**Background**

An integrator runs demonstrations and first box-handling trials in its customers' showrooms, trade halls and training centres. These customers want to see how a walking robot works while it works. They need a humanoid robot with exposed internals: one half of the body shows its drives and cables, the other half looks finished. The integrator fits it to each site, writes the routines and services it with its own technicians.

**Goals**

- Stand 1700 mm tall and move with 41 driven axes, five-fingered hands included.
- Carry a 15 kg box in both arms. Each arm must hold its half at full stretch for the few seconds of a lift.
- Climb 170 mm steps without a load.
- Work for an hour on a 48 V battery, which a technician changes on site with hand tools in 15 minutes.
- Visitors stand close: no finger may get into a moving waist, shoulder, elbow, hip or knee.

**Constraints**

- Ten robots a year.
- At most 76 kg with battery, and at most 600 mm wide with the arms hanging, for doorways.
- Dry halls with level floors, 10 to 30 °C.
- Emergency stop to ISO 13850 with two channels. The computers stay on, and a restart needs a separate action.
- It hangs from the site's gantry by two shackles with 10 mm pins.
- Works cost aim: 90,000 euros a robot, with all forms and moulds spread over the first ten.
- The maker is a small robot builder with a machine shop, sheet-metal and welding bays, several kinds of printer and an electronics bench. Its regular suppliers cast, forge, mould, extrude, cut gears, laminate composites, harden and coat.

The designer's answer:

**What a box and a stair ask of the joints**

I size for the limits: 76 kg of robot and 15 kg of box, 893 N on one foot. On a 170 mm step, hip and ankle are 615 mm apart and the knee stands 243 mm off their line. The weight above the knee is about 70 kg, so it needs 70 × 9.81 × 0.243 = 167 N m. A stretched arm carries 7.5 × 9.81 × 0.547 = 40 N m, and its own weight adds about 10.

| Axis | Worst need, N m | Rated / peak, N m |
|---|---|---|
| Knee | 167, stair | 87 / 200 |
| Hip roll | 70, about 75 kg at 0.095 m | 67 / 157 |
| Hip pitch | 59, on one leg, box 0.4 m ahead | 67 / 157 |
| Hip yaw, waist | turning only | 67 / 157 |
| Ankle pitch | 89, weight 0.1 m ahead | 56 / 128 |
| Ankle roll | 27, weight 0.03 m aside | 25 / 57 |
| Shoulder pitch | 50 | 67 / 157 |
| Shoulder roll | 50 | 47 / 92 |
| Arm twist, elbow | 24 | 28 / 64 |
| Wrist twist | 5.3, hand bent 45° | 5.4 / 19 |
| Wrist flex, tilt | 6 | 14 / 28, 18 / 36 |
| Finger | 0.6, box hooked over four | 0.8 / 1.6 |
| Neck | about 1 | 5.4 / 19 |

The box is hooked or held between the palms, not pinched.

**Where the drives go**

| Choice | Taken | Alternative, and why it loses |
|---|---|---|
| Gearing | Strain wave, 100 or 160 to 1 | Planetary, 10 to 1: the 68 mm motor peaks at about 2.7 N m, so the knee gets 27 of 167 N m |
| Knee | Module 260 mm higher in the thigh, with crank and rod | Module on the knee: its 98 mm and a 12 mm link leave about 10 of 120 mm for a second support and the cable |
| Ankle | Two modules in the calf, with rods | Modules on the ankle: their 70 mm flange exceeds the 68 mm ankle |
| Skin at joints | Soft sleeves | Overlapping hard shells: they open and close gaps as the knee bends 110° |
| Large shells | Vacuum formed | Injection moulded: 16 steel moulds, paid for by ten robots |

At the hip, yaw and roll cross and pitch lies 105 mm lower, so two 100 mm flanges pass at any angle.

**One module in four sizes**

Twenty-five rotary modules, four linear wrist servos and twelve finger servos make the 41 axes. Buying reducers and frameless motors, and making housings and shafts, lets one layout serve all 25. In each, a crossed roller bearing carries the output and two deep-groove bearings carry the hollow rotor.

The large flexspline hangs on eight M6 screws on a 30 mm circle. With 12.9 kN each and friction of 0.15 they hold 8 × 12.9 × 0.15 × 15 = 232 N m, above the knee's 200. The output's six M5 screws on 48 mm are weaker, at 6 × 9.1 × 0.15 × 24 = 197 N m, so the knee's driver has to be limited to less than that; the stair's 167 still fits.

Brakes on the rotors hold 1.2 × 100 = 120 N m in the large modules and 0.35 × 160 = 56 N m in the shoulder and medium ones. The four small modules have no room in their 40 mm bore for this 49 mm brake. Their drivers short the windings instead, which slows a load but can't hold it. As the wrist twists carry the box, both need a small brake of about 0.1 N m, nearly twice the 5.3 / 100 = 0.053 N m that it must hold. Its longer housing needs a longer forearm, as elbow and cable leave no room above. A brake for that bore, both lengths and the shoulder's torque with them have still to be worked out.

**Rods at knee and ankle**

Crank and lever at the knee are both 42 mm, a parallelogram, so the torque passes one to one. At peak the rod carries 200 / 0.042 = 4.76 kN when square and 4.76 / cos 55° = 8.3 kN at the ends of travel. Its M10 rod ends are rated at 14 kN. The crank has an outer journal in the thigh cheek, which takes this force directly.

At the ankle, both cranks together pitch the foot, and opposed they roll it. I estimate 4.1 kN in a rod with both motions at their ends, still to be tested. On an 8 mm pin, 4.1 kN × 6.5 mm gives 530 MPa, so the pins are hardened; the notch at their shoulder, and fatigue under the 200 MPa of each push-off, have still to be worked out.

**What the pieces are made of**

Nothing here repeats often enough to repay a casting die. Milled parts get corner radii that a cutter can reach; formed shells split at their widest line and lean in by 1.5°.

| Pieces | Material | Process |
|---|---|---|
| Module housings | 7075 | turned, drilled, anodised |
| Rotor shafts, hubs, bearing plates | 42CrMo4 | turned |
| Hip brackets and links, waist plate, cranks, shin spars, shoulder links | 42CrMo4 | milled, nickel plated |
| Hip plate, thighs, shin carriers, towers, arms, palms | 7075 | milled, anodised |
| Chest floor, sides, shelf, neck | 6061 | milled, anodised |
| Trunk and leg shells | PETG clear, ABS white | vacuum formed |
| Ribs, fingers, skull, dark cuffs | PA12 | powder printed |
| Face, clear cuffs and foot | PETG | printed |
| Joint sleeves, gloves | silicone | pressed in moulds |

Steel goes where the section is thin for its torque.

**A clear half that visitors can stand beside**

The left side is clear, the right white and dark grey. Bands and screwed strips clamp the ends of the soft sleeves. At the waist, two flat decks turn 1.2 mm apart.

The closed thighs need air. A 60 mm fan drawing 6 l/s carries away 0.006 × 1.2 × 1005 = 7 W/K. With the skin's share, 100 W in a leg should warm the air by about 11 K.

**Power, stop and cables**

The 48 V, 19 Ah pack holds 912 Wh and fills the chest between floor and shelf. One cable a limb runs partly through hollow shafts, in plugged sections, with a plugged branch to each module. The leg's cable crosses the hip's pitch on that axis and has a loop at the knee.

Each contact of the stop button opens its own contactor, and either one cuts all drives, so the brakes close. The computers are fed from before the contactors. A separate button resets. If the battery can't take braking energy, a chopper sends it to a resistor on the shelf.

**Building and servicing**

Modules are built first. Each leg is built downward from its yaw module and bolted to the hip plate. The chest is built aside; each arm is bolted to its tower on the bench and goes on with it. The upper body is lowered on to the pelvis and held by four M5 screws from below. Legs and arms get their skins on the bench; those of hips, trunk and head come last. To change the battery, two front shells with four screws and then four M4 screws come off.

**Against the brief**

| Target | Verdict |
|---|---|
| 1700 mm, 41 axes | Met: nod axis, head and crown add up to 1536 + 24 + 140 = 1700 mm, and the drives to 25 + 4 + 12 = 41 |
| 76 kg | Estimated at about 72 kg; to be weighed |
| 600 mm wide | Met, about 515 mm |
| 15 kg, arms stretched | Each axis alone is within its peak; shoulder roll and hip roll are 3 N m over their ratings, and on one foot ankle pitch is 33 over and ankle roll 2, so holding time is to be tested |
| 170 mm steps | Knee within what its output screws hold, 167 of 197 N m, but at nearly twice its rating; heat and balance to be tested |
| One hour | 912 W on average is available; to be tested |
| Battery in 15 minutes | Eight screws; to be timed |
| No finger traps | Waist met, with a 1.2 mm gap; hip, knee and elbow covered, but missed in the crooks: at full bend the shells close to about 15 mm behind the knee and 9 mm inside the elbow, and the thighs stand only 6 mm apart at the top, where ISO 13854 asks 25 mm for a finger, so the thigh shells must be cut back there, and the bends limited or their shells cut back too; shoulder to be tested with the arm raised |
| 30 °C halls | To be tested |
| ISO 13850 stop | Two channels and reset provided, to be tested and certified; missed with a box, which the wrist twists can't hold after a stop |
| 10 mm shackle pins | Met, with 11 mm eyes; shackles with such pins usually open about 13.5 mm, too little for the towers' 16 mm, so the lugs are milled down to 12 mm. It hangs leaning forward, as they lie 98 mm behind its axis |
| 90,000 euros | Not costed: bought parts, hours and a tenth of all forms and moulds have to be added up before release; formed shells, printed covers and the shared module layout serve it |

Weak spots I accept: ankle pitch and roll share two modules, so their full torques can't be had together. On one foot they work above their rating. With the box, and the weight 0.1 m ahead and 0.03 m aside at once, one module would need 89 / 2 + 27 / (2 × 16.5 / 37) = 75 N m, over its peak of 64, so the gait has to keep the weight nearer the ankle. The modules can't all hold rated torque endlessly; their drivers turn the current down from 90 °C. Before that, at 75 °C, the motion computer has the box set down and the knees straightened; the heat test has to show that this leaves time enough. Neck and hands stay open to fingers, so the neck's drivers are limited to little more current than turning the head against the gear's friction takes, and the finger servos always to a low one, as their self-locking worms hold the hooked box; the pinch has to be measured. A stop in mid-step can still end in a fall, and on a stair the knee's brake slips, at 120 of 167 N m. So every walk, shows included, must run under the gantry, on slings too short for a fall, spread wider than the head and taken in at each step of a stair; lugs, towers, shelf and waist, with their screws, have to be worked out for the jerk.

The model that follows doesn't have the wrist brakes and longer forearms yet. I hold back its release until they are in, the limits for knee torque, heat and pinching are set, the costs are added up and the slings have caught a fall in a test.

design.py (build123d, millimetres) builds the pieces and their assembly, and ends with product, the parts list, where each made piece names the folder of its shop programs. Part 1 of 5:

FILE: design.py
"""Half-clear humanoid, 1700 mm, 41 axes. It faces -y; its left side is +x. Limbs are drawn for the left side and mirrored."""

import math
from bisect import bisect
from collections import defaultdict, namedtuple
from contextlib import contextmanager
from dataclasses import dataclass, replace
from functools import cache, partial

from build123d import *


# ---------------------------------------------------------------- skeleton
HIP_X, HIP_Z = 74, 960  # where the hip's yaw and roll axes cross
HIP_DROP = 105  # roll axis to pitch axis
THIGH, SHIN = 370, 415
LEG_X = 24  # the leg's middle plane, outside the yaw axis
ANKLE_Z = HIP_Z - HIP_DROP - THIGH - SHIN
SHOULDER = (185, 5, 1355)
UPPER_ARM, FOREARM = 255, 212
NECK_Y, NECK_Z = 5, 1536  # the head nods about this point, low enough for the chin to clear the collar
HEAD_AT = Pos(0, 2, 24)  # from there

TOE_OUT = {1: 1, -1: 13}  # left, right
ARM_OUT, ELBOW_BENT, HEAD_TURNED, HEAD_BOWED = 5, 8, 55, 7
FINGER_CURL = {1: 22, -1: 36}
THUMB_SWING, THUMB_CURL = 30, 10

# Module and rod screws are class 12.9. Every screw in metal gets medium thread locker, which also seals the output rings' through holes.

# ---------------------------------------------------------------- joint modules
Bolts = namedtuple("Bolts", "circle count d length start")
PITCH = {2: 0.4, 2.5: 0.45, 3: 0.5, 4: 0.7, 5: 0.8, 6: 1, 8: 1.25, 10: 1.5}  # ISO 261 coarse
CLEARANCE = {2: 2.4, 2.5: 2.9, 3: 3.4, 4: 4.5, 5: 5.5, 6: 6.6}  # ISO 273 medium
CAP_HEAD = {2: 3.8, 2.5: 4.5, 3: 5.5, 4: 7, 5: 8.5, 6: 10}
KEY = {2: 1.5, 2.5: 2, 3: 2.5, 4: 3, 5: 4, 6: 5, 8: 6}
SLIP, BOND, RUNNING, TIGHT = 0.03, 0.05, 0.04, 0.04  # on the diameter: a pilot's play, a bond line, play in a fitted bush, and a bush's press, by which its bore closes
BEARING_FIT, LEAD_IN = 0.01, 0.4  # k5 and N7; the chamfer at a pilot bore
DOWELS, DOWEL_PRESS, DOWEL_PLAY = {2: (8, 3), 3: (10, 4), 6: (20, 6)}, 0.01, 0.1  # ISO 2338 m6: length, and how far it stands out
SUNK_M5 = (9.2, 5.2)  # counterbore: across, deep
BEARING_WIDTH, REAR_WALL, BRAKE_WIDTH = 5, 6, 8
BEARING_CAP, END_PLAY = 1, 0.05  # the rear bearing lies between the housing's lip and the brake; a module without a brake has a cap in its place
BOARD, BOARD_ROOM, LID_SKIN, LID_SEAT = 1.6, 3.4, 1.5, 2.2
LID_GAP = 0.6  # under the lid's rim: more than the stack of brake, spacers and board strays, so that the lid always clamps it
HUB_NOSE, LEAD_HOLE, LINER = 3, 5, 0.3  # the liner keeps a cable off the edges of hub, board and lid
LEAD_ANGLE = 60  # where the leads of motor and brake come up to the board
LEAD_WELL = (28, 8, 12)  # radius, across, deep: where the winding lies outside the tail, its lead rises in this well, clear of the rotor
WAVE_WASHER, TUBE_BUSH, TUBE_SEAL = 0.5, 6, 3  # fitted widths
TRACK_GAP = 1 + 0.4  # from the board to the encoder rings: a reader's height, and its air gap
SHAFT_GAP, RING_LIP = 4.5, 0.5  # from the board to the rotor shaft; each encoder ring has a lip that seats on the faced end of its shaft or tube
BOOT, BOOT_WINDOW = (8.4, 17, 5.5), (5, 12)  # a module's lead is soldered in its board, and leaves the lid through this boot
PLUG = (15.6, 5.6, 13, 28)  # XT30 (2+2), mated 6 deep: wide, thick, long over both bodies, long over their moulded backs


@dataclass(frozen=True)
class Module:
    """One size of joint module. z runs from the output face to the lid."""
    name: str
    reducer: str
    motor: str
    ratio: int
    rated: float  # N m at the output
    peak: float
    speed: int  # degrees a second
    ring: float  # circular spline and output bearing, across
    race: float  # the turning output ring, across
    face: float  # its thickness
    cup: float  # the flexspline's length
    teeth: float  # the teeth's width
    pitch: float  # their pitch circle
    register: float  # the circular spline's pilot
    boss: tuple  # the flexspline's boss: across, thick
    pilot: float  # the output hub's pilot
    washer: float  # its flange's thickness
    flange: tuple  # the housing's flange: across, thick
    barrel: float  # the housing round the motor: the pilot for its bracket
    tail: tuple  # the housing round brake and board: outside, inside
    stator: tuple  # outside, inside, stack, length over the windings
    rotor_bore: float
    bearing: tuple  # name, bore, outside
    shaft_bore: float
    tube: tuple  # the wire tube: outside, inside
    tracks: tuple  # the output's and the motor's encoder ring, across
    brake: float  # N m on the rotor; at the output it lies between rated and peak
    dowel: int
    clock: float  # the angle of the housing's dowel
    pins: tuple  # the flexspline's two dowels: circle, across, long
    collar: float  # thickness of the bracket round the barrel
    plate: float  # thickness of the bracket on the output
    flex: Bolts
    stack: Bolts
    stack_seat: float
    lid: Bolts
    output: Bolts
    mount: Bolts
    grams: dict
    gears: str = ""  # whose reducer it has, if not its own size's

    spline_end = property(lambda m: m.face + m.cup)
    housing_start = property(lambda m: m.spline_end + 2)
    seat = property(lambda m: m.housing_start + m.flange[1])
    front_bearing = property(lambda m: m.spline_end + 1.7)
    winding_start = property(lambda m: m.spline_end + 4.5)
    iron_start = property(lambda m: m.winding_start + (m.stator[3] - m.stator[2]) / 2)
    iron_end = property(lambda m: m.iron_start + m.stator[2])
    wall = property(lambda m: m.winding_start + m.stator[3] + 1)
    wall_end = property(lambda m: m.wall + REAR_WALL)
    rear_bearing = property(lambda m: m.wall_end - END_PLAY - BEARING_WIDTH)
    spacer = property(lambda m: 3 if m.brake else 6)
    board = property(lambda m: m.wall_end + (BRAKE_WIDTH if m.brake else BEARING_CAP) + m.spacer)
    housing_end = property(lambda m: m.board + BOARD + BOARD_ROOM)
    length = property(lambda m: m.housing_end + LID_SKIN)
    stub = property(lambda m: m.bearing[1] - 1)  # the shaft's ends, each with a flat
    flat = property(lambda m: m.stub / 2 - 0.5)
    lead_r = property(lambda m: m.lid.circle / 2 - 1.5)
    stepped = property(lambda m: m.tail[0] < m.barrel)
    boot_x = property(lambda m: 5.3 - m.tail[1] / 2)  # outside the encoder rings
    shaft_start = property(lambda m: m.spline_end - m.teeth + 0.6)
    shaft_end = property(lambda m: m.board - SHAFT_GAP)
    tube_end = property(lambda m: m.board - TRACK_GAP - RING_LIP)

    def __hash__(self):
        return hash(self.name)


# The reducers have their makers' full bolt circles. Friction alone, at 0.15 and 640 MPa of preload, holds at flexspline and circular spline:
# large 232 and 380 N m, shoulder 131 and 180, medium 91 and 180, small 33 and 29. Two dowels key each flexspline besides.
LARGE = Module("Large", "strain wave reducer, hollow cup set 25, 100 to 1, 67 N m, peak 157", "frameless torque motor 68 x 18 with thermistor, 48 V, 1.2 N m, 11 A, peak 25 A", 100, 67, 157, 190,
               ring=85, race=62, face=10, cup=31.8, teeth=10, pitch=63.5, register=68, boss=(40, 5.3), pilot=20, washer=3, flange=(100, 11), barrel=76, tail=(56, 50),
               stator=(68, 50, 18, 28), rotor_bore=40, bearing=("6802", 15, 24), shaft_bore=11, tube=(10, 8), tracks=(21, 32.6), brake=1.2, dowel=3, clock=15, pins=(34, 4, 12), collar=16, plate=12,
               flex=Bolts(30, 8, 6, 16, 0), stack=Bolts(75, 12, 4, 45, 0), stack_seat=5.3, lid=Bolts(43, 3, 2.5, 20, 0), output=Bolts(48, 6, 5, 20, 0), mount=Bolts(90, 6, 4, 25, 30),
               grams=dict(outer=520, inner=200, spline=210, flexspline=84, generator=126, stator=270, rotor=90, brake=80, disc=10))
MEDIUM = Module("Medium", "strain wave reducer, flat hollow set 20, 160 to 1, 28 N m, peak 64", "frameless torque motor 50 x 8 with thermistor, 48 V, 0.25 N m, 4.4 A, peak 10 A", 160, 28, 64, 170,
                ring=70, race=50, face=7, cup=14, teeth=6, pitch=50.8, register=55, boss=(32, 2.4), pilot=16, washer=1.5, flange=(70, 7), barrel=56, tail=(56, 50),
                stator=(50, 35, 8, 16), rotor_bore=26, bearing=("6802", 15, 24), shaft_bore=11, tube=(10, 8), tracks=(21, 32.6), brake=0.35, dowel=2, clock=0, pins=(27, 3, 8), collar=6, plate=6,
                flex=Bolts(24, 9, 4, 10, 0), stack=Bolts(62, 12, 3, 25, 15), stack_seat=4.2, lid=Bolts(43, 3, 2.5, 20, 0), output=Bolts(38, 6, 4, 12, 0), mount=Bolts(62, 6, 3, 12, 30),
                grams=dict(outer=165, inner=90, spline=60, flexspline=25, generator=55, stator=68, rotor=26, brake=80, disc=10))
SMALL = Module("Small", "strain wave reducer, flat hollow set 14, 100 to 1, 5.4 N m, peak 19", "frameless torque motor 40 x 8 with thermistor, 24 V, 0.1 N m, 2.7 A, peak 7.3 A", 100, 5.4, 19, 240,
               ring=50, race=36, face=6, cup=11, teeth=4.5, pitch=35.6, register=39, boss=(23, 2), pilot=10, washer=1.4, flange=(56, 7.5), barrel=45, tail=(45, 40),
               stator=(40, 25.5, 8, 15.2), rotor_bore=17, bearing=("6801", 12, 21), shaft_bore=8, tube=(7, 6), tracks=(16.6, 26.6), brake=0, dowel=2, clock=22.5, pins=(19, 2, 6), collar=5, plate=5,
               flex=Bolts(17, 8, 3, 8, 0), stack=Bolts(44, 4, 2.5, 20, 0), stack_seat=3.7, lid=Bolts(33, 3, 2.5, 16, 0), output=Bolts(26, 4, 3, 10, 0), mount=Bolts(50, 4, 2.5, 10, 45),
               grams=dict(outer=65, inner=40, spline=24, flexspline=11, generator=22, stator=50, rotor=17))
# The shoulder's roll holds 7.5 kg at arm's length. Its motor sets the rated torque; its driver limits the peak to what the bolt circles hold.
LIFT = replace(MEDIUM, name="Shoulder", reducer="strain wave reducer, hollow high-torque cup set 20, 160 to 1, 52 N m, peak 120", motor="frameless torque motor 50 x 14 with thermistor, 48 V, 0.42 N m, 5 A, peak 10 A",
               rated=47, peak=92, cup=28.8, teeth=7.5, boss=(32, 4.3), washer=2, stator=(50, 35, 14, 22), pins=(27, 3, 10), flex=Bolts(24, 8, 5, 12, 0), stack=Bolts(62, 12, 3, 40, 15),
               grams=dict(outer=310, inner=90, spline=80, flexspline=56, generator=84, stator=112, rotor=49))
MODULES = (LARGE, LIFT, MEDIUM, SMALL)
# The knee lifts the robot up a stair. It is a large module with the high-torque set of the same sizes.
KNEE_MODULE = replace(LARGE, gears="Knee", reducer="strain wave reducer, hollow high-torque cup set 25, 100 to 1, 87 N m, peak 204", rated=87, peak=200)

X, Y, Z = Vector(1, 0, 0), Vector(0, 1, 0), Vector(0, 0, 1)
UP, DOWN = (Align.CENTER, Align.CENTER, Align.MIN), (Align.CENTER, Align.CENTER, Align.MAX)


def frame(origin, z, x):
    return Plane(origin, x_dir=x, z_dir=z).location


def polar(r, degrees):
    return r * math.cos(math.radians(degrees)), r * math.sin(math.radians(degrees))


# ---------------------------------------------------------------- hip and leg, each about its own joint
LINK_R, HIP_WALL = 32, 10  # a bracket's disc on a large output; the hip bracket's thickness
YAW_FACE, ROLL_FACE, PITCH_FACE = 68, 49.4, -4  # output faces, from the crossing of the hip's axes
YAW_DRIVE = frame((0, 0, YAW_FACE), Z, X)
ROLL_DRIVE = frame((0, ROLL_FACE, 0), -Y, X)
PITCH_DRIVE = frame((PITCH_FACE, 0, -HIP_DROP), X, Y)
THIGH_FACE = PITCH_FACE - LEG_X  # the same face, from the leg's middle plane
THIGH_PLATE_X = THIGH_FACE + LARGE.seat
KNEE_DRIVE_Z = THIGH - 110  # above the knee
THIGH_DRIVES = [frame((THIGH_FACE, 0, z), X, Y) for z in (THIGH, KNEE_DRIVE_Z)]
KNEE_RANGE = 110
KNEE_ARM = (42, 180 - KNEE_RANGE / 2)  # length and angle of crank and lever: a parallelogram
KNEE_LEVER = polar(*KNEE_ARM)
KNEE_PIN, KNEE_SPAN, KNEE_HUB_R = 12, 90, 15
CHEEK, CHEEK_R, BUSH_FLANGE = 12, 16, 1
CHEEK_RELIEF, RELIEF_SPAN = 4, (36, 74)  # for the long ankle rod's eye, with the knee bent and the foot stretched
CHEEK_X = THIGH_PLATE_X + LARGE.collar - KNEE_SPAN
WEB_SCREWS, WEB_DOWELS = (88, 125, 162), (100, 152)
KNEE_BUSH = (KNEE_PIN, KNEE_PIN + 2, 12, 20)  # bore, outside, length, flange
STAY_FACE = THIGH_FACE - LARGE.plate - BUSH_FLANGE - 0.2  # the cheek's upper end, which carries the knee crank's outer journal
KNEE_BOSS, KNEE_BALL_X = 7, -27
RodEnd = namedtuple("RodEnd", "d width neck eye head ball reach thread rod nut kn grams screw pin_head seat socket tight")  # ISO 12240-4, series K; then its pin's screw, head, seat (across, long) and press
KNEE_END = RodEnd(10, 14, 12.9, 10.5, 28, 19.05, 48, 29, 14, 5, 14, 54, (6, 12), (13, 2), 10, 17, 0.03)  # 8.3 kN at the drive's peak, at the end of the range
BALL_WASHER = (6.4, 14, 3)  # hardened; it covers the whole face of a knee rod's ball
# An ankle rod carries 1.6 kN at push-off, and 4.1 kN at the drive's peak with pitch and roll both at their ends: 200 and 530 MPa in its pins.
ANKLE_END = RodEnd(8, 13, 9.6, 9, 24, 15.875, 42, 25, 11, 4, 10, 32, (5, 6), (14, 1.5), 12, 8, 0.02)  # its ball has collars for 18 degrees
ANKLE_DRIVES = [frame((-16, 22, -70), X, Y), frame((22, -1, -146), -X, -Y)]  # from the knee; the upper one shows its lid outward
ANKLE_ARM, ANKLE_PITCH, ANKLE_ROLL = (37, -7), (-50, 60), 12
ANKLE_LEVER = polar(*ANKLE_ARM)
ANKLE_BOSS, HEEL_BALL_X = 3.5, 16.5
YOKE, HEEL_POST, HEEL_SEAT, HEEL_COLLAR = 16, 18, 10, 12  # the yoke's thickness; across its heel post, the pin's seat in it, and the collar that the pin stops on
SHIN_SLAB, SHIN_WALL = (-14, 20), 7  # the wall closes the lower module's pocket at the back
LAP_SCREWS, LAP_END, TONGUE = (-205, -218, -231), -238, 10
Cross = namedtuple("Cross", "gap big small cheek lug bushes dowel lock")  # a pin-and-block universal joint; the bushes' flanges are its thrust faces
ANKLE_CROSS = Cross(20, 10, 6, 7, 7, ((10, 12, 7, 15), (6, 8, 7, 12)), 35, (4, 12))
WRIST_CROSS = Cross(12, 6, 3, 4, 5, ((6, 8, 4, 10), (3, 4.5, 5, 7.5)), 22, (3, 8))
SOLE, FOOT_PLATE, SENSOR = 4, 14, (50, 20, 60)  # the force sensor: its flange, its height, its body
SENSOR_BOLTS = Bolts(36, 4, 4, 12, 45)
# A ducted fan draws 6 l/s through the back of each thigh and blows it up at the knee's module; the air leaves past the hip's modules at the waist, and past the ankle's at the calf.
FAN, FAN_HOLES, FAN_SCREW = (60, 25), [(x, y) for x in (-25, 25) for y in (-25, 25)], (4, 35)
FAN_AT, FAN_TILT, DUCT_MOUTH = (-5, 52, 187), 25, (80, 90)  # its inlet's middle, from the knee; the duct flares to this size at this y, and is trimmed to the shell
FAN_SEAT = Pos(FAN_AT) * Rot(90 - FAN_TILT, 0, 0)
YOKE_BASE = SOLE + FOOT_PLATE + SENSOR[1] - ANKLE_Z

# ---------------------------------------------------------------- pelvis and chest, from the floor
HIP_PLATE_Z = HIP_Z + YAW_FACE + LARGE.seat
WAIST_FACE = 1188
WAIST_DRIVE = frame((0, 0, WAIST_FACE), -Z, X)
WAIST_POSTS, WAIST_DOWELS = [(x, y) for x in (-14, 14) for y in (-56, 56)], (-56, 56)
CHEST_FLOOR = WAIST_FACE + LARGE.plate
DECK, DECK_BORE, DECK_POST = 4, 158, 80  # two flat decks close the oval shells where they turn on each other, and leave no gap for a finger
DECK_SCREWS = [(x, y) for x in (-96, 96) for y in (-37, 37)]
LOWER_DECK, UPPER_DECK = HIP_PLATE_Z + LARGE.collar + DECK_POST, WAIST_FACE - DECK
BATTERY, BATTERY_NOSE, NOSE_HOLE = (196, 140, 80), (40, 94, 1240), 21  # its main switch and its charge socket reach to holes in the back
BATTERY_EARS, BATTERY_EAR, BATTERY_PLATE = (18, 64), 6, (24, 66)  # it slides in from the front, on to its dock
BATTERY_VENT = (22, 30)
DOCK, DOCK_Y, DOCK_SCREWS = (60, 26, 19), 32, [(x, 51) for x in (-24, 24)]
VENTS = [(x, z) for x in range(20, 70, 12) for z in (1198, 1210)]  # air comes in at the back and leaves at the collar
SIDE_X, SIDE, SIDE_Y, SIDE_SCREWS, SIDE_DOWELS = 100, 8, 40, (-32, 0, 32), (-16, 16)
SHELF_Z, SHELF = CHEST_FLOOR + BATTERY[2] + 2, 6
SHOULDER_FACE = -63  # from the shoulder's centre
TOWER_X = SHOULDER[0] + SHOULDER_FACE - LARGE.seat - LARGE.collar / 2
TOWER_TOP, TOWER_FEET, TOWER_DOWELS, TOWER_HEADS, TOWER_TIES = 1413, (-36, 0, 36), (-18, 18), (-20, 20), (-9, 9)
HOIST_Y, HOIST_R, HOIST_EYE, HOIST_LUG, HOIST_HOLE = 98, 11, 11, 12, 28  # a lug on each tower stands out of the back, thin enough for a gantry's shackles
NECK_DRIVE = frame((0, NECK_Y, TOWER_TOP + SMALL.collar + SMALL.seat), -Z, X)
CASE, CASE_WALL, CASE_Y, CASE_FEET = (104, 74, 22), 3, -63, (-30, 30)  # the two computer cases: wide, high, deep
SPREADER, SPREADER_AT, SPREADER_SCREWS = (36, 18, 1.5), (24, 56), (-11, 11)
CASE_CAP, CASE_CAPS = 16, (20, 56)
CASE_COVER, COVER_AT, COVER_CAPS = (34, 36), (20, 27), [(6, 7), (-6, -7)]  # on the upper case's front
Unit = namedtuple("Unit", "size places")  # on the shelf
UNITS = {"Converter": Unit((58, 37, 20), [(-18, -19)]), "Logic converter": Unit((40, 22, 12), [(-24, 15)]), "Contactor": Unit((30, 30, 24), [(14, 16), (28, -19)])}
RESISTOR, RESISTOR_AT, RESISTOR_TAB, RESISTOR_SCREWS = (30, 100, 13), (-84, -2), (10, 2), (-45, 45)  # it takes the drives' braking energy, with the shelf as its heat sink
BACK_Y, BACK_SHEET, BACK_SCREWS = SHOULDER[1] + 50, 2, (-38, -58)
POWER_BOARD, POWER_AT, POWER_POST = (72, 70), (12, 1352), 6
POWER_HOLES = [(x, y) for x in (-32, 32) for y in (-31, 31)]
PORTS = {"left leg": (-3, -28), "right leg": (-20, -28), "48 V": (18, -26), "left arm": (-3, 28), "right arm": (-20, 28), "24 V": (18, 28),
         "neck": (-12, 0), "waist": (28, 0), "logic": (14, 8), "vision": (4, 0)}  # from the board's middle
SOCKET = (5.2, 13.4, 10)  # an upright XT30 (2+2): thick, long, high
STOP_BOARD, STOP_BOARD_AT = (50, 82), (-88, 1341)  # the stop circuit and the brake chopper
STOP_BOARD_HOLES = [(x, y) for x in (-16, 16) for y in (-37, 37)]
STOP_PORTS = {"bus": (3, -36), "resistor": (8, -28), "first contactor": (21, -25), "second contactor": (21, -9.5), "stop": (21, 12), "reset": (21, 22.5)}
STOP_AT, RESET_AT, STOP_POST, STOP_HEAD = (-40, 1325), (-40, 1362), 39, 30
STOP_HOLE = STOP_HEAD + 2  # the shell comes off over the button
GROMMET, GROMMETS = (8, 12, 16), {"drives": (33, 1303), "coils": (-2, 1303), "bus": (-26, 1301), "buttons": (-43, 1301)}  # bore, hole, flange; where leads pass the back plate
RIB_SCREW, POST, STRUT = 10, (9, 12), 7.6  # the skin's thread-forming screws, the posts that they bite in, and the struts under these

# ---------------------------------------------------------------- arm and hand, each about its own joint
ARM_R = 25  # a bracket's disc on a medium output
ARM_FACE, LIFT_FACE = (m.seat + m.collar / 2 for m in (MEDIUM, LIFT))
SHOULDER_DRIVE = frame((SHOULDER_FACE, 0, 0), -X, Y)
LIFT_DRIVE = frame((0, LIFT_FACE, 0), -Y, X)
TWIST_FACE, WRIST_FACE = -116, -105
TWIST_DRIVE = frame((0, 0, TWIST_FACE), Z, Y)
ELBOW_DRIVE = frame((ARM_FACE, 0, 0), -X, -Z)
WRIST_DRIVE = frame((0, 0, WRIST_FACE), Z, X)
BLADE, LINK_BAR, TWIST_COLLAR = 11, 9, 10  # thicknesses: the upper arm, the shoulder link, and its ring round the twist module
ELBOW_COLLAR, WRIST_COLLAR = (BLADE + MEDIUM.collar) / 2, 10  # the rings round the elbow's and the wrist's modules
ELBOW_BLADE = 32  # the elbow link's width
WRIST_TOP = [(12, y, WRIST_FACE - SMALL.plate - 8) for y in (-11, 11)]  # the ball eyes of the wrist's servos, from the elbow
WRIST_SERVO, WRIST_PUSH = (20, 58), 500  # body: across, long; rated newtons
WRIST_EYE, WRIST_BALL, EYE_PIN = (12, 3), (8, 5), (4, 32)  # each across and wide; one pin takes both eyes
WRIST_LINK, CLEVIS_PIN, SIDE_PLAY = (6, 5), (3, 12), 0.1  # a square link with two crossed pins joins each servo's clevis to the palm: across, between its pins
WRIST_LOW = [(14, y, -WRIST_LINK[1]) for y in (-18, 18)]  # the pins in the palm, from the wrist
PALM_TOP, PALM_PLATE = (-21, -15), 4
SERVO, SERVO_HOLES = (16, 11, 38), (16, 32)  # finger servo: thick, wide, long from its output; its tapped holes
SERVO_TORQUE = (0.8, 1.6)  # N m, rated and stalled
HORN, EAR = 8, (5.8, 9.3)  # its hexagon output, and where a phalanx sits on it
THUMB_EAR, THUMB_DUCT = (9.2, 12.2), (Vector(0, -9, -0.5), Vector(0, -32, -6.5))  # the thumb base's second ear, above the swing servo, and its duct
KNUCKLE_R, PAD = 7.5, (14, 8, 1.2)  # grip pads
PADS = {piece: Pos(x, 1.9, z) * Rot(0, lean - 90, 0) for piece, x, z, lean in (("phalanx", -KNUCKLE_R, -16.7, 0), ("fingertip", -8.6, -15.5, 6), ("thumb tip", -9.5, -21, 6))}
HAND_BOARD, HAND_BOARD_Z, HAND_BOARD_HOLES = (22, 54), -143, (-23, 23)  # on the forearm spar
HAND_PORTS = {"arm": 15.5, "front": -3, "back": -9.5, "fingers": -16}  # along it
FINGERS = ("index", "middle", "ring", "little")
KNUCKLES = [(-28.5, -87), (-9.5, -91), (9.5, -91), (28.5, -87)]
PHALANX, FINGERTIP, THUMB_TIP = 34, 30, 36
LINK_PIVOT, LINK_Y, LINK, LINK_PINS = 4.2, -5.6, 1.5, (2.5, 2)
SWING_SERVO = frame((0, -24, -33.5), Y, X)
THUMB_SERVO = Pos(0, -57, -36) * Rot(-45, 0, 0) * Rot(0, 0, -90)  # from the swing servo's output
NOD_FACE = SMALL.seat + SMALL.collar / 2
NOD_DRIVE = frame((NOD_FACE, 0, 0), -X, Y)
HEAD_DECK = (32, 37)  # the head bracket's deck

# ---------------------------------------------------------------- cables, across
# Each has all its cores in one jacket, insulated with FEP. The power cores, in mm2: main 4, leg 2.5, a leg's branch 1.5, arm and waist 1, other branches 0.75, thin 0.25, finger 0.14.
MAIN_CABLE, LEG_CABLE, WAIST_CABLE, ARM_CABLE, LEG_BRANCH, BRANCH, MOTOR_LEADS, THIN_CABLE, FINGER_LEAD = 7, 6, 6, 4.5, 4.5, 3.5, 3, 2.6, 1.5
LINE_PLUGS = {LEG_CABLE: (12, 26), ARM_CABLE: (9, 18)}  # across, long
Clip = namedtuple("Clip", "d face y z")  # a P-clip on a link's inner face; y is its screw's, and the cable lies further out
THIGH_CLIP, SHIN_CLIP, ARM_CLIP = Clip(LEG_CABLE, THIGH_PLATE_X, -20, 186), Clip(LEG_CABLE, SHIN_SLAB[0], -26, -100), Clip(ARM_CABLE, -BLADE / 2, -10, -192)
HIP_CLIP, CLIP_REACH = Clip(LEG_CABLE, THIGH_PLATE_X, -40, THIGH - 55), 7

# ---------------------------------------------------------------- skin
# Rows: z, x from and to, y from and to, fullness (2 is an ellipse)
WALL, GAITER, STRETCH, LAP, SEAM, DRAFT = 2, 2, 0.7, 12, 0.3, 1.5
BAND, BAND_LOCK, BAND_PEG, KNEE_SEAM, VENT = (5, 0.5), 6, 3.2, 490, 6
GRILLE, CUFF_VENTS, PERFORATION = (8, 10), (6, 9), (3, 6)  # across and pitch: in the legs, the upper arms and the forearms
CLAMP, CLAMP_PEG, SQUEEZE, HEM_SCREW = (10, 2), 6, 0.3, 12  # where no band can lie, a screwed strip squeezes the hem; pegs round its screws go through the hem and set the squeeze
BODY = [  # the whole trunk and the left leg, from the floor
    (-30, 53, 143, -176, 65, 2.5, -70), (4, 54, 142, -174, 64, 2.5, -70), (16, 55, 141, -171, 63, 2.5, -70), (26, 57, 139, -152, 62, 2.5, -58), (38, 60, 136, -108, 60, 2.5, -30), (52, 63, 133, -72, 59, 2.7, -5),
    (72, 64, 132, -47, 58, 3, 8), (105, 64, 132, -35, 59, 3.1, 9), (150, 63, 133, -32, 61, 3.3, 9), (200, 59, 137, -33, 65, 3.6, 9), (255, 55, 141, -40, 69, 3.4, 9),
    (310, 46, 150, -49, 72, 3, 9), (345, 43, 153, -53, 75, 2.9, 9), (385, 41, 157, -54, 79, 2.9, 9), (425, 38, 160, -55, 81, 2.9, 9), (485, 39, 161, -60, 62, 2.5, 4),
    (530, 38, 161, -63, 59, 2.4, 4), (590, 31, 165, -68, 66, 2.3, 4), (665, 19, 173, -79, 78, 2.3, 4), (735, 7, 179, -86, 88, 2.3, 4), (785, 3, 181, -88, 94, 2.3, 4),
    (835, -9, 180, -89, 104, 2.3, 4), (880, -32, 175, -90, 111, 2.4, 4), (920, -58, 164, -91, 112, 2.4, 4), (960, -90, 152, -92, 106, 2.5, 4), (1000, -122, 141, -92, 96, 2.5, 4),
    (1040, -134, 134, -92, 90, 2.6, 4), (1100, -131, 131, -93, 87, 2.6, 4), (1170, -133, 133, -96, 90, 2.6, 4), (1240, -138, 138, -102, 97, 2.6, 4), (1280, -141, 141, -104, 101, 2.6, 4),
    (1320, -157, 157, -102, 102, 2.5, 4), (1360, -165, 165, -92, 98, 2.4, 4), (1395, -161, 161, -74, 88, 2.3, 4), (1420, -146, 146, -58, 76, 2.1, 4), (1434, -112, 112, -50, 68, 2, 4),
    (1448, -77, 77, -45, 61, 2, 4), (1465, -55, 55, -42, 55, 2.1, 4), (1482, -48, 48, -40, 52, 2.1, 4), (1500, -46, 46, -36, 51, 2.1, 4), (1520, -45, 45, -33, 50, 2.1, 4)]
FOOT_SPAN, SHIN_SPAN, THIGH_SPAN, WAIST_SPAN, CHEST_SPAN = (4, 50), (150, 385), (610, 782), (1040, LOWER_DECK + DECK), (UPPER_DECK, 1510)
ARMHOLE_X = 141.5
ARM = [  # from the shoulder's centre, the arm straight
    (-553, -13, 16, -40, 40, 3.6, 0), (-530, -16, 18, -42, 42, 3.4, 0), (-500, -19, 24, -39, 39, 3, 0), (-467, -25, 28, -34, 34, 3, 0), (-435, -29, 31, -34, 34, 3, 0),
    (-390, -32, 33, -35, 35, 2.5, 0), (-350, -36, 37, -38, 38, 2.3, 0), (-300, -40, 44, -44, 44, 2.7, 0), (-255, -41, 47, -46, 47, 3, 0), (-210, -41, 44, -45, 47, 2.6, 0),
    (-160, -41, 41, -45, 47, 2.2, 0), (-115, -41, 41, -45, 48, 2.2, 0), (-76, -42, 42, -47, 50, 2.3, 0), (-54, -58, 43, -51, 61, 2.5, 0), (-30, -90, 44, -56, 65, 3, 0),
    (0, -112, 45, -59, 68, 3.5, 0), (22, -122, 41, -56, 66, 3.2, 0), (42, -128, 27, -48, 57, 2.6, 0), (56, -130, 5, -38, 46, 2.2, 0), (66, -130, -20, -27, 32, 2.1, 0), (74, -130, -48, -16, 20, 2, 0)]
SHOULDER_CUFF, ARM_CUFF, FOREARM_CUFF = (-115, -77), (-166, -116), (-441, -357)
HEAD = [  # from HEAD_AT
    (-62, -20, 20, -78, 10, 2, -30), (-52, -38, 38, -88, 40, 2, -15), (-35, -55, 55, -93, 62, 2.1, 0), (-12, -66, 66, -97, 80, 2.1, 0), (2, -70, 70, -105, 87, 2, 0), (20, -73, 73, -100, 93, 2.2, 0),
    (55, -76, 76, -98, 99, 2.3, 0), (85, -74, 74, -93, 103, 2.3, 0), (105, -68, 68, -81, 102, 2.2, 0), (122, -55, 55, -58, 93, 2.1, 12), (133, -36, 36, -28, 76, 2, 22), (138, -19, 19, 0, 56, 2, 27), (140, -7, 7, 19, 39, 2, 28)]
VISOR_SPAN, VISOR_WALL, FACE_SPAN, BROW, NAPE = (17, 96), 3, (-56, 30), 84, -26
JAWLINE = (-85, FACE_SPAN[0]), (0, NAPE)  # y, z of the chin and below the ear
VISOR_RIM = 2
NOSE_NOTCH = (0, 8, 20)  # x, z, radius
MASK_SCREW = (60, -28, 2)  # where the face is screwed to the jaw, from behind
CAMERA, CAMERA_Y, CAMERA_SCREWS = (90, 25, 25), -58, (-14, 14)


# ================================================================ features
def belt(*wheels):
    """An outline drawn counter-clockwise round circles (x, y, r); a negative r is a hollow, 0 a sharp corner."""
    runs = []
    for (x0, y0, r0), (x1, y1, r1) in zip(wheels, wheels[1:] + wheels[:1]):
        turn = math.atan2(y1 - y0, x1 - x0) - math.acos((r0 - r1) / math.hypot(x1 - x0, y1 - y0))
        out = Vector(math.cos(turn), math.sin(turn))
        runs.append((Vector(x0, y0) + out * r0, Vector(x1, y1) + out * r1))
    edges = []
    for (a, b), (c, _) in zip(runs, runs[1:] + runs[:1]):
        edges.append(Edge.make_line(a, b))
        if (c - b).length > 1e-4:
            edges.append(Edge.make_tangent_arc(b, b - a, c))
    return Face(Wire(edges))


def both_sides(*wheels):
    """The same for an outline that is symmetric about x = 0: its right half, from the bottom up."""
    return belt(*wheels, *((-x, y, r) for x, y, r in wheels[not wheels[0][0]:len(wheels) - (not wheels[-1][0])][::-1]))


def slab(outline, plane, start, end, mode=Mode.ADD):
    """Extrudes an outline on a plane between two heights above it."""
    extrude(plane.offset(start) * outline, amount=end - start, dir=plane.z_dir, mode=mode)


def disc(r, x=0, y=0):
    return Pos(x, y) * Face(Wire.make_circle(r))


def hexagon(across):
    return Face(Wire.make_polygon([polar(across / math.sqrt(3), 60 * k) for k in range(6)]))


def oblong(x0, x1, y0, y1, r=0):
    return belt((x1 - r, y0 + r, r), (x1 - r, y1 - r, r), (x0 + r, y1 - r, r), (x0 + r, y0 + r, r))


def along_x(outline, x0, x1, mode=Mode.ADD):
    slab(outline, Plane.YZ, x0, x1, mode)


def along_y(outline, y0, y1, mode=Mode.ADD):
    slab(outline, Plane.XZ, -y1, -y0, mode)


def along_z(outline, z0, z1, mode=Mode.ADD):
    slab(outline, Plane.XY, z0, z1, mode)


def heading(point, way):
    """A place at a point, with its z along a direction."""
    return Plane(point, z_dir=way).location


def chamfered(profile):
    """A turned profile (r, z) with a chamfer at each corner that has a third number."""
    points = []
    for before, corner, after in zip(profile[-1:] + profile[:-1], profile, profile[1:] + profile[:1]):
        here = Vector(corner[:2])
        cut = [here + (Vector(p[:2]) - here).normalized() * corner[2] for p in (before, after)] if len(corner) > 2 else [here]
        points += [(round(p.X, 4), round(p.Y, 4)) for p in cut]
    return points


def turned(profile):
    revolve(Face(Wire.make_polygon([(r, 0, z) for r, z in chamfered(profile)])), Axis.Z)


def ring(inner, outer, z0, z1, edge=0.3):
    return [(inner / 2, z0, edge), (outer / 2, z0, edge), (outer / 2, z1, edge), (inner / 2, z1, edge)]


def circle_of(bolts, z=0):
    return [Pos(*polar(bolts.circle / 2, bolts.start + 360 * k / bolts.count), z) for k in range(bolts.count)]


def facing(z):
    """Turns a place at height z so that its own z points down."""
    return Pos(0, 0, z) * Rot(180, 0, 0)


def drill(places, d, depth):
    """Holes that go into the work along -z of each place."""
    with Locations(*places):
        Cylinder(d / 2, depth, align=DOWN, mode=Mode.SUBTRACT)


def core(d):
    """The tapping drill."""
    return 2.05 if d == 2.5 else round(d - PITCH[d] + 0.01, 1)


def tap(places, d, depth):
    """Blind tapped holes, drilled two pitches deeper than their thread."""
    drill(places, d, depth)
    drill(places, core(d), depth + 2 * PITCH[d])


def countersink(d, depth, head):
    """The room of a countersunk clearance hole, 90 degrees."""
    r, hole = head * d / 2, CLEARANCE[d] / 2
    return Solid.revolve(Face(Wire.make_polygon([(0, 0, -depth), (hole, 0, -depth), (hole, 0, hole - r), (r + 1, 0, 1), (0, 0, 1)])), 360, Axis.Z)


def sink(places, d, depth, head=2.24):
    add([p * countersink(d, depth, head) for p in places], mode=Mode.SUBTRACT)


def pilot_bore(mouth, d, depth):
    """An H7 bore along -z of a place, with its lead-in."""
    drill([mouth], d, depth)
    with Locations(mouth):
        Cone(d / 2 - 0.5, d / 2 + LEAD_IN, LEAD_IN + 0.5, align=DOWN, mode=Mode.SUBTRACT)


def dowel_seat(d):
    """The reamer for a pressed dowel; none is under 2 mm."""
    return max(round(d - DOWEL_PRESS, 2), 2)


def dowel_seats(places, d):
    """Reamed blind holes; each dowel is pressed in along -z of its place."""
    drill(places, dowel_seat(d), DOWELS[d][0] - DOWELS[d][1] + 1)


def output_dowels(m):
    """Between the bolts, and alike from either side."""
    return [Pos(*polar(m.output.circle / 2, a)) for a in ((90, 270) if m.output.count == 6 else (45, 135, 225, 315))]


def flex_dowels(m, z):
    """Between the flexspline's bolts."""
    return [Pos(*polar(m.pins[0] / 2, way * 2.5 * 360 / m.flex.count), z) for way in (-1, 1)]


def clocking_holes(m, drive):
    drill([drive * p for p in output_dowels(m)], m.dowel + DOWEL_PLAY, HUB_NOSE + 0.5)


def output_holes(m, drive, depth=None):
    """Pilot bore, bolt circle and dowel holes of a bracket that lies on a module's output."""
    pilot_bore(drive, m.pilot, depth or m.plate)
    drill([drive * p for p in circle_of(m.output)], CLEARANCE[m.output.d], m.plate)
    clocking_holes(m, drive)


def mount_holes(m, drive, thick=None, dowel_depth=None):
    """Bore and bolt circle of a bracket round a module's barrel, and holes for its dowel on either side of the robot."""
    pilot_bore(drive * facing(m.seat), m.barrel, thick or m.collar)
    drill([drive * p * facing(m.seat) for p in circle_of(m.mount)], CLEARANCE[m.mount.d], thick or m.collar)
    angles = sorted({a + s * m.clock for a in (0, 180) for s in (-1, 1)})
    drill([drive * Pos(*polar(m.mount.circle / 2, a)) * facing(m.seat) for a in angles], m.dowel + DOWEL_PLAY, dowel_depth or thick or m.collar)


# ================================================================ joint modules: made pieces
def lead_way(m):
    """The hole for the motor's lead, straight over the winding: radius, across, deep."""
    return LEAD_WELL if m.stepped else (m.lead_r, LEAD_HOLE, REAR_WALL)


def housing_profile(m):
    bore, room, barrel, seat = (m.stator[0] + BOND) / 2, m.stator[0] / 2 - 1, (m.barrel - SLIP) / 2, (m.bearing[2] - BEARING_FIT) / 2
    rim, roof = m.housing_end - LID_GAP, m.wall + LEAD_WELL[2] + 1
    steps = [(barrel, m.wall + 4, 1), (m.stator[0] / 2, m.wall + 4), (m.stator[0] / 2, roof, 0.5), (m.tail[0] / 2, roof), (m.tail[0] / 2, rim, 0.5)]
    return [(bore, m.housing_start, 0.3), (m.flange[0] / 2, m.housing_start, 0.5), (m.flange[0] / 2, m.seat, 0.5), (barrel, m.seat), *(steps if m.stepped else [(barrel, rim, 0.5)]),
            (m.tail[1] / 2, rim, 0.3), (m.tail[1] / 2, m.wall_end), (seat, m.wall_end, 0.3), (seat, m.rear_bearing), (seat - 1.5, m.rear_bearing),
            (seat - 1.5, m.wall), (room, m.wall), (room, m.iron_end), (bore, m.iron_end)]


def make_housing(m):
    with BuildPart() as housing:
        turned(housing_profile(m))
        drill(circle_of(m.mount, m.seat), m.mount.d, m.flange[1])
        stack = [p * facing(m.housing_start) for p in circle_of(m.stack)]
        if m.stack.circle - m.stack.d > m.barrel:
            drill(stack, m.stack.d, m.flange[1])
        else:
            tap(stack, m.stack.d, round(m.stack_seat + m.stack.length - m.housing_start + 1.7 * PITCH[m.stack.d], 1))
        drill(circle_of(m.lid, m.wall_end), m.lid.d, REAR_WALL)
        r, across, deep = lead_way(m)
        drill([Pos(*polar(r, LEAD_ANGLE)) * facing(m.wall)], across, deep)
        drill([Pos(*polar(m.mount.circle / 2, m.clock), m.seat)], dowel_seat(m.dowel), m.flange[1])
    return housing.part


def bearing_plate_profile(m):
    """The rear bearing locates the rotor; the front one slides in this seat, on a wave washer."""
    z, seat, spigot, floor = m.spline_end, (m.bearing[2] + BEARING_FIT) / 2, (m.stator[0] + BOND - SLIP) / 2, m.front_bearing - WAVE_WASHER
    return [(m.register / 2, z - 1, 0.3), (m.ring / 2, z - 1, 0.3), (m.ring / 2, m.housing_start, 0.3), (spigot, m.housing_start), (spigot, z + 3.7, 0.3), (seat + 2, z + 3.7),
            (seat + 2, z + 6.5, 0.3), (seat, z + 6.5, 0.3), (seat, floor), (seat - 1.5, floor), (seat - 1.5, z + 0.4), (m.register / 2, z + 0.4)]


def make_bearing_plate(m):
    with BuildPart() as plate:
        turned(bearing_plate_profile(m))
        drill(circle_of(m.stack, m.housing_start), CLEARANCE[m.stack.d], 3)
    return plate.part


def rotor_shaft_profile(m, stock=0):
    stub, journal, shoulder, seat = (m.stub - SLIP) / 2, (m.bearing[1] + BEARING_FIT) / 2 + stock, m.bearing[1] / 2 + 1.25, (m.rotor_bore - SLIP) / 2
    start, end, a, b, bore = m.shaft_start, m.shaft_end, m.front_bearing + BEARING_WIDTH, m.iron_end + 1, m.shaft_bore / 2 - 0.1
    bush = [] if stock else [(m.shaft_bore / 2, end), (m.shaft_bore / 2, end - TUBE_BUSH)]
    return [(bore, start), (stub, start, 0.3), (stub, m.spline_end - 0.2), (journal, m.spline_end - 0.2, 0.2 + stock), (journal, a), (shoulder, a), (shoulder, m.iron_start - 0.5),
            (seat, m.iron_start - 0.5, 0.4), (seat, b), (m.rotor_bore / 2 + 1, b), (m.rotor_bore / 2 + 1, b + 1.5), (shoulder, b + 1.5), (shoulder, m.wall), (journal, m.wall),
            (journal, m.wall_end + 0.3, 0.2 + stock), (stub, m.wall_end + 0.3), (stub, end, 0.3), *bush, (bore, end - TUBE_BUSH * bool(bush))]


def make_rotor_shaft(m):
    with BuildPart() as shaft:
        turned(rotor_shaft_profile(m))
        for z0, z1 in ((0, m.spline_end - 0.2), (m.wall_end + 0.3, m.length)):  # flats for wave generator, brake disc and encoder ring
            along_z(oblong(m.flat, m.stub, -m.stub, m.stub), z0, z1, Mode.SUBTRACT)
    return shaft.part


def output_hub_profile(m):
    z, nose = m.face + m.boss[1], (m.pilot - SLIP) / 2
    return [(m.tube[1] / 2, -HUB_NOSE, 0.6), (nose, -HUB_NOSE, 0.5), (nose, z), (m.boss[0] / 2, z, 0.3), (m.boss[0] / 2, z + m.washer, 0.3),
            ((m.tube[0] + BOND) / 2, z + m.washer, 0.3), ((m.tube[0] + BOND) / 2, m.face - 4), (m.tube[1] / 2, m.face - 4)]


def make_output_hub(m):
    with BuildPart() as hub:
        turned(output_hub_profile(m))
        drill(circle_of(m.flex, m.face + m.boss[1] + m.washer), CLEARANCE[m.flex.d], m.washer)
    return hub.part


def make_wire_tube(m):
    """It is bonded in the hub, and runs in a bush in the rotor shaft, right beside its encoder ring."""
    with BuildPart() as tube:
        along_z(disc(m.tube[0] / 2) - disc(m.tube[1] / 2), m.face - 4, m.tube_end)
    return tube.part


def lid_profile(m):
    spigot, hole = m.tail[1] / 2 - 0.05, m.tube[1] / 2 + 0.5
    return [(hole, -BOARD_ROOM), (spigot, -BOARD_ROOM, 0.3), (spigot, 0), (m.tail[0] / 2, 0), (m.tail[0] / 2, LID_SKIN, 0.7), (hole, LID_SKIN, 0.5)]


def make_lid(m):
    """From its rim, which stands clear of the housing. Its spigot closes the bore, and three bosses clamp board, spacers and brake."""
    with BuildPart() as lid:
        turned(lid_profile(m))
        with BuildSketch(Plane.XY.offset(-BOARD_ROOM)) as pocket:
            Circle(m.tail[1] / 2 - 1.3)
            with Locations(*circle_of(m.lid)):
                Circle(3.6, mode=Mode.SUBTRACT)
            fillet(pocket.vertices(), 1.6)
        extrude(amount=BOARD_ROOM, mode=Mode.SUBTRACT)
        drill(circle_of(m.lid, LID_SKIN), CLEARANCE[m.lid.d], LID_SKIN + BOARD_ROOM)
        drill(circle_of(m.lid, LID_SKIN), 4.8, LID_SKIN + BOARD_ROOM - LID_SEAT)
        with BuildSketch():
            with Locations((m.boot_x, 0)):
                RectangleRounded(*BOOT_WINDOW, 1.6)
        extrude(amount=LID_SKIN, mode=Mode.SUBTRACT)
    return lid.part


def lead_notch(m, high):
    along_z(Rot(0, 0, LEAD_ANGLE) * belt((m.lead_r, 0, LEAD_HOLE / 2), (m.tail[1], 0, LEAD_HOLE / 2)), 0, high, Mode.SUBTRACT)


def make_bearing_cap(m):
    """It bears on the rear bearing's outer ring only."""
    with BuildPart() as cap_:
        Cylinder(m.tail[1] / 2 - 0.3, BEARING_CAP, align=UP)
        Hole(m.bearing[2] / 2 - 1.5)
        drill(circle_of(m.lid, BEARING_CAP), CLEARANCE[m.lid.d], BEARING_CAP)
        lead_notch(m, BEARING_CAP)
    return cap_.part


def make_driver_board(m):
    with BuildPart() as board:
        Cylinder(m.tail[1] / 2 - 0.5, BOARD, align=UP)
        Hole(m.tube[1] / 2 + 0.5)
        drill(circle_of(m.lid, BOARD), 2.7, BOARD)
    return board.part


# ================================================================ joint modules: bought pieces
def make_output_ring(m):
    """The crossed roller bearing's inner ring; the rollers are simplified to a ridge."""
    r, mid = m.race / 2, (m.face + 1) / 2
    with BuildPart() as inner:
        turned([(m.pilot / 2, 0, 0.3), (r, 0, 0.3), (r, mid - 1.5), (r + 1.5, mid), (r, mid + 1.5), (r, m.face - 0.6), (m.boss[0] / 2, m.face - 0.6), (m.boss[0] / 2, m.face), (m.pilot / 2, m.face, 0.3)])
        for bolts in (m.output, m.flex):
            drill(circle_of(bolts, m.face), bolts.d, m.face)
        drill(flex_dowels(m, m.face), dowel_seat(m.pins[1]), m.pins[2] - m.boss[1] + 0.2)
        with Locations(output_dowels(m)[0], output_dowels(m)[-1]):
            Cylinder(m.dowel / 2, HUB_NOSE - 0.5, align=DOWN)
    return inner.part


def make_outer_ring(m):
    r, mid, end = m.race / 2 + 0.1, (m.face + 1) / 2, m.spline_end - m.teeth + 1
    with BuildPart() as outer:
        turned([(r, 1), (m.ring / 2, 1, 0.5), (m.ring / 2, end, 0.3), (m.register / 2, end), (m.register / 2, m.face - 0.6), (r, m.face - 0.6), (r, mid + 1.5), (r + 1.5, mid), (r, mid - 1.5)])
        drill(circle_of(m.stack, end), CLEARANCE[m.stack.d], end)
        drill(circle_of(m.stack, m.stack_seat), CAP_HEAD[m.stack.d] + 0.4, m.stack_seat)
    return outer.part


def make_circular_spline(m):
    a, b, pilot = m.spline_end - m.teeth, m.spline_end, (m.register - SLIP) / 2
    with BuildPart() as spline:
        turned([(m.pitch / 2 + 0.05, a), (pilot, a), (pilot, a + 1), (m.ring / 2, a + 1), (m.ring / 2, b - 1), (pilot, b - 1), (pilot, b, 0.2), (m.pitch / 2 + 0.05, b)])
        drill(circle_of(m.stack, b), CLEARANCE[m.stack.d], m.teeth)
    return spline.part


def make_flexspline(m):
    r, z, boss = m.pitch / 2 - 0.1, m.face, m.boss[0] / 2
    with BuildPart() as cup:
        turned([(m.pilot / 2, z, 0.3), (r, z, 1.2), (r, m.spline_end), (r - 0.7, m.spline_end), (r - 0.7, z + 0.7, 0.8), (boss, z + 0.7), (boss, z + m.boss[1]), (m.pilot / 2, z + m.boss[1], 0.3)])
        drill(circle_of(m.flex, z + m.boss[1]), CLEARANCE[m.flex.d], m.boss[1])
        drill(flex_dowels(m, z + m.boss[1]), m.pins[1] + 2 * DOWEL_PRESS, m.boss[1])
    return cup.part


def shaft_flat(m, z0, z1):
    """Makes a bore a D."""
    along_z(disc(m.stub / 2 + 0.5) & oblong(m.flat + 0.02, m.stub, -m.stub, m.stub), z0, z1)


def make_wave_generator(m):
    r, a, b = m.pitch / 2 - 0.9, m.shaft_start, m.spline_end - 0.2
    with BuildPart() as plug:
        turned([(m.stub / 2, a), (r, a, 0.3), (r, b), (0.92 * r, b), (0.92 * r, b - 1.5), (0.8 * r, b - 1.5), (0.8 * r, b), (m.stub / 2, b, 0.25)])
        shaft_flat(m, a, b - 0.3)
    return plug.part


def make_stator(m):
    outer, inner = m.stator[0] / 2, m.stator[1] / 2
    a, b, rim, inset = m.winding_start, m.winding_start + m.stator[3], 1.7, 1.8
    with BuildPart() as stator:
        turned([(inner + inset, a, 1), (outer - rim, a, 1), (outer - rim, m.iron_start), (outer, m.iron_start), (outer, m.iron_end, 0.3), (outer - rim, m.iron_end),
                (outer - rim, b, 1), (inner + inset, b, 1), (inner + inset, m.iron_end), (inner, m.iron_end), (inner, m.iron_start), (inner + inset, m.iron_start)])
    return stator.part


def make_rotor(m):
    with BuildPart() as rotor:
        turned(ring(m.rotor_bore, m.stator[1] - 1.2, m.iron_start - 1, m.iron_end + 1))
    return rotor.part


def raceway(r):
    """The balls are simplified to a ridge."""
    return [(r, BEARING_WIDTH / 2 - 1), (r + 1, BEARING_WIDTH / 2), (r, BEARING_WIDTH / 2 + 1)]


def make_bearing_inner(m):
    bore, r = m.bearing[1] / 2, m.bearing[1] / 2 + 1.5
    with BuildPart() as inner:
        turned([(bore, 0, 0.3), (r, 0), *raceway(r), (r, BEARING_WIDTH), (bore, BEARING_WIDTH, 0.3)])
    return inner.part


def make_bearing_outer(m):
    r, outside = m.bearing[1] / 2 + 1.6, m.bearing[2] / 2
    with BuildPart() as outer:
        turned([(r, 0), (outside, 0, 0.3), (outside, BEARING_WIDTH, 0.3), (r, BEARING_WIDTH), *raceway(r)[::-1]])
    return outer.part

def make_brake_body(m):
    """From the housing's rear wall. Its flange also caps the rear bearing's outer ring."""
    with BuildPart() as brake:
        turned([(9.5, 0), (24.5, 0, 0.4), (24.5, BRAKE_WIDTH, 0.4), (15, BRAKE_WIDTH), (15, 4.3), (9.5, 4.3), (9.5, 3.1), (17, 3.1), (17, 1.4), (9.5, 1.4)])
        drill(circle_of(m.lid, BRAKE_WIDTH), CLEARANCE[m.lid.d], BRAKE_WIDTH)
        lead_notch(m, BRAKE_WIDTH)
    return brake.part


def make_brake_disc(m):
    """It floats on the shaft's flat, so that both its faces grip."""
    with BuildPart() as rotor:
        turned([(m.stub / 2, 0.6, 0.25), (9, 0.6), (9, 1.5), (16.7, 1.5), (16.7, 3), (9, 3), (9, 4.6), (m.stub / 2, 4.6)])
        shaft_flat(m, 0.9, 4.6)
    return rotor.part


def make_motor_encoder_ring(m):
    """From the board's underside. Its face has a master and a nonius track, 3.6 apart."""
    inner, outer, lip = m.tracks[0] / 2 + 0.3, m.tracks[1] / 2, m.shaft_bore / 2 + 0.1
    with BuildPart() as wheel:
        turned([(m.stub / 2, -6), (inner + 2, -6), (inner + 2, -2.6), (outer, -2.6), (outer, -TRACK_GAP), (inner, -TRACK_GAP),
                (inner, RING_LIP - SHAFT_GAP), (lip, RING_LIP - SHAFT_GAP), (lip, -SHAFT_GAP), (m.stub / 2, -SHAFT_GAP)])
        shaft_flat(m, -6, -SHAFT_GAP)
    return wheel.part


def make_output_encoder_ring(m):
    bore, lip, outer, seat, low = (m.tube[0] + BOND) / 2, m.tube[1] / 2, m.tracks[0] / 2, m.tube_end - m.board, 2 * RING_LIP - SHAFT_GAP
    with BuildPart() as wheel:
        turned([(bore, low, 0.1), (outer, low, 0.1), (outer, -TRACK_GAP, 0.1), (lip, -TRACK_GAP), (lip, seat), (bore, seat)])
    return wheel.part


def make_tube_seal(m):
    """From the rotor shaft's front face. It grips the wire tube, and its lip keeps the reducer's grease out of the shaft."""
    r, lip = m.tube[0] / 2 - 0.1, m.stub / 2 - 0.7
    with BuildPart() as seal:
        turned([(r, 0.1 - TUBE_SEAL), (lip + 0.3, 0.1 - TUBE_SEAL), (lip + 0.3, -1.6), (r + 0.9, -1.4), (lip + 0.3, -0.2), (lip, 0.15), (r, -0.9)])
    return seal.part


def make_wave_washer(m):
    """Four waves, drawn free, 0.15 past each side of its room: they preload the bearings with 35 N or more."""
    def wave(r):
        return Edge.make_spline([(*polar(r, a), WAVE_WASHER * (1 - math.cos(math.radians(4 * a))) / 2 - 0.15) for a in range(0, 360, 9)], periodic=True)

    with BuildPart() as washer:
        add(Solid.extrude(Face.make_surface_from_curves(wave(m.bearing[2] / 2 - 2), wave(m.bearing[2] / 2 - 0.3)), Z * 0.3))
    return washer.part


def make_lead_boot():
    """From the lid's face. Its lip springs out under the lid and takes the lead's pull; the lead leaves it sideways."""
    with BuildPart() as boot:
        with BuildSketch():
            RectangleRounded(*BOOT[:2], 2)
        extrude(amount=BOOT[2])
        chamfer(boot.edges().group_by(Axis.Z)[-1], 1.7)
        with BuildSketch():
            RectangleRounded(*BOOT_WINDOW, 1.6)
        extrude(amount=-LID_SKIN)
        with BuildSketch(Plane.XY.offset(-LID_SKIN)):
            RectangleRounded(BOOT_WINDOW[0] + 1.2, BOOT_WINDOW[1] + 1.2, 2.2)
        extrude(amount=-1.2)
        chamfer(boot.edges().group_by(Axis.Z)[0], 0.8)
    return boot.part


def make_module_plug(d):
    """A mated plug and socket under their locking clip, about their middle; the cable runs along z."""
    wide, thick, bodies_, half = (size / 2 for size in PLUG)
    with BuildPart() as plug:
        along_y(both_sides((3.5, -half, 0), (wide, -bodies_ - 3, 0), (wide, bodies_ + 3, 0), (3.5, half, 0)), -thick, thick)
        along_z(oblong(-wide - 0.6, wide + 0.6, -thick - 0.6, thick + 0.6, 1), -bodies_, bodies_)
        Cylinder(d / 2, 2 * half, mode=Mode.SUBTRACT)
    return plug.part


def make_flanged_bush(bore, outside, long, flange):
    """From under its flange, in its free sizes."""
    r, out = (bore + RUNNING + TIGHT) / 2, (outside + TIGHT) / 2
    with BuildPart() as bush:
        turned([(r, BUSH_FLANGE, 0.3), (r, BUSH_FLANGE - long), (out, BUSH_FLANGE - long, 0.3), (out, 0), (flange / 2, 0), (flange / 2, BUSH_FLANGE)])
    return bush.part


def make_sleeve(inner, outer, length, edge=0.15):
    with BuildPart() as sleeve:
        turned(ring(inner, outer, 0, length, edge))
    return sleeve.part


def make_spacer(inner, outer, length):
    with BuildPart() as spacer:
        Cylinder(outer / 2, length, align=UP)
        Hole(inner / 2)
    return spacer.part


# ================================================================ screws, nuts and pins
def key_socket(across, top, depth):
    along_z(hexagon(across), top - depth, top, Mode.SUBTRACT)


def make_cap_screw(d, length):
    with BuildPart() as screw:
        turned([(0, -length), (d / 2, -length), (d / 2, 0), (CAP_HEAD[d] / 2, 0), (CAP_HEAD[d] / 2, d), (0, d)])
        key_socket(KEY[d], d, 0.55 * d)
    return screw.part


def make_button_screw(d, length):
    r, high = 0.95 * d if d < 6 else 5.25, 0.55 * d
    with BuildPart() as screw:
        turned([(0, -length), (d / 2, -length), (d / 2, 0), (r, 0), (r, 0.2 * high), (0.8 * r, 0.65 * high), (0.45 * r, high), (0, high)])
        key_socket({3: 2, 4: 2.5, 5: 3, 6: 4}[d], high, 0.3 * d)
    return screw.part


def make_flat_screw(d, length, head=2.24):
    with BuildPart() as screw:
        turned([(0, -length), (d / 2, -length), (d / 2, d * (1 - head) / 2), (head * d / 2, 0), (0, 0)])
        key_socket({2: 1.3, 3: 2, 4: 2.5, 5: 3}[d], 0, 0.45 * d)
    return screw.part


def make_set_screw(d, length):
    with BuildPart() as screw:
        turned([(0, -length), (d / 2, -length), (d / 2, 0), (0, 0)])
        key_socket(d / 2, 0, 0.6 * d)
    return screw.part


def make_nut(d, high):
    with BuildPart() as nut:
        along_z(hexagon({3: 5.5, 4: 7, 8: 13, 10: 16}[d]), 0, high)
        Hole(d / 2)
    return nut.part


def make_headed_pin(d, length, head, high):
    with BuildPart() as pin:
        turned([(0, -length), (d / 2, -length, 0.3), (d / 2, 0), (head / 2, 0), (head / 2, high, 0.3), (0, high)])
    return pin.part


def make_link_screw():
    """Its shoulder seats on the servo, and leaves the link free."""
    r, shoulder = LINK_PINS[0] / 2, LINK + 0.2
    with BuildPart() as screw:
        turned([(0, -7), (1, -7, 0.3), (1, -shoulder), (r, -shoulder), (r, 0), (2, 0), (2, 1.2, 0.3), (0, 1.2)])
        key_socket(1.3, 1.2, 1)
    return screw.part


def make_dowel(d, length):
    with BuildPart() as pin:
        turned([(0, 0), (d / 2, 0, 0.1 * d), (d / 2, length, 0.1 * d), (0, length)])
    return pin.part


# ================================================================ skin: sections, lofts and fixing points
def row_at(rows, z):
    """The row at a height, on curves that pass through the given rows and never overshoot them."""
    k = min(max(bisect([r[0] for r in rows], z) - 1, 0), len(rows) - 2)

    def slope(i, c):
        rates = [(b[c] - a[c]) / (b[0] - a[0]) for a, b in zip(rows[max(i - 1, 0):i + 1], rows[max(i - 1, 0) + 1:i + 2])]
        return 2 * rates[0] * rates[-1] / (rates[0] + rates[-1]) if rates[0] * rates[-1] > 0 else 0

    h = rows[k + 1][0] - rows[k][0]
    t = (z - rows[k][0]) / h
    return [(1 + 2 * t) * (1 - t) ** 2 * rows[k][c] + t * (1 - t) ** 2 * h * slope(k, c) + t * t * (3 - 2 * t) * rows[k + 1][c] + t * t * (t - 1) * h * slope(k + 1, c) for c in range(1, 7)]


def on_row(row, angle):
    """A point of a section; the angle runs from the front (0) over the outer side (90). Both halves lean in from the widest line by the draft."""
    x0, x1, y0, y1, n, mid = row
    c, s = polar(1, angle)
    r = (abs(s) ** n + abs(c) ** n) ** (-1 / n)
    y = (mid - y0 if c > 0 else y1 - mid) * r * c
    return (x0 + x1) / 2 + ((x1 - x0) / 2 - math.tan(math.radians(DRAFT)) * abs(y)) * r * s, mid - y


def skin_points(rows, z, angles, out=0):
    """Points and normals of the skin at one height, moved out by a thickness."""
    here, below, above, found = row_at(rows, z), row_at(rows, z - 2), row_at(rows, z + 2), []
    for a in angles:
        run = Vector(on_row(here, a + 0.5)) - Vector(on_row(here, a - 0.5))
        flat = Vector(run.Y, -run.X).normalized()
        rise = (Vector(on_row(above, a)) - Vector(on_row(below, a))).dot(flat) / 4
        found.append((Vector(*on_row(here, a), z) + flat * out * math.hypot(1, rise), (flat - Z * rise).normalized()))
    return found


def half_section(rows, z, out, back, gap=0):
    """The front or the back half of a section, stopping short of the widest line by a gap."""
    points = [p for p, _ in skin_points(rows, z, [-90 + 180 * back + 11.25 * k for k in range(17)], out)]
    way = Y * (1 if back else -1)
    points[0], points[-1] = points[0] + way * gap, points[-1] + way * gap
    lean = X * math.tan(math.radians(DRAFT)) * (-1 if back else 1)
    step = abs(points[1].Y - points[0].Y)
    return Edge.make_spline(points, [(way + lean) * step, (lean - way) * step], parameters=list(range(17)), scale=False)


def stations(rows, z0, z1):
    """Heights at even steps along the skin."""
    fine = [z0 + (z1 - z0) * k / 200 for k in range(201)]
    edges, run = [row_at(rows, z)[:4] for z in fine], [0]
    for a, b in zip(edges, edges[1:]):
        run.append(run[-1] + math.hypot((z1 - z0) / 200, max(abs(u - v) for u, v in zip(a, b))))
    count = max(round(run[-1] / (5 if rows is HEAD else 9)), 4)
    spots = [(min(bisect(run, run[-1] * k / count), 200), run[-1] * k / count) for k in range(count + 1)]
    return [fine[i - 1] + (fine[i] - fine[i - 1]) * (s - run[i - 1]) / (run[i] - run[i - 1]) for i, s in spots]


def skin(rows, z0, z1, out=0, lay=lambda z: Location()):
    """The solid that the skin encloses between two heights; lay turns each section."""
    return Solid.make_loft([lay(z) * Wire([half_section(rows, z, out, back) for back in (0, 1)]) for z in stations(rows, z0, z1)])
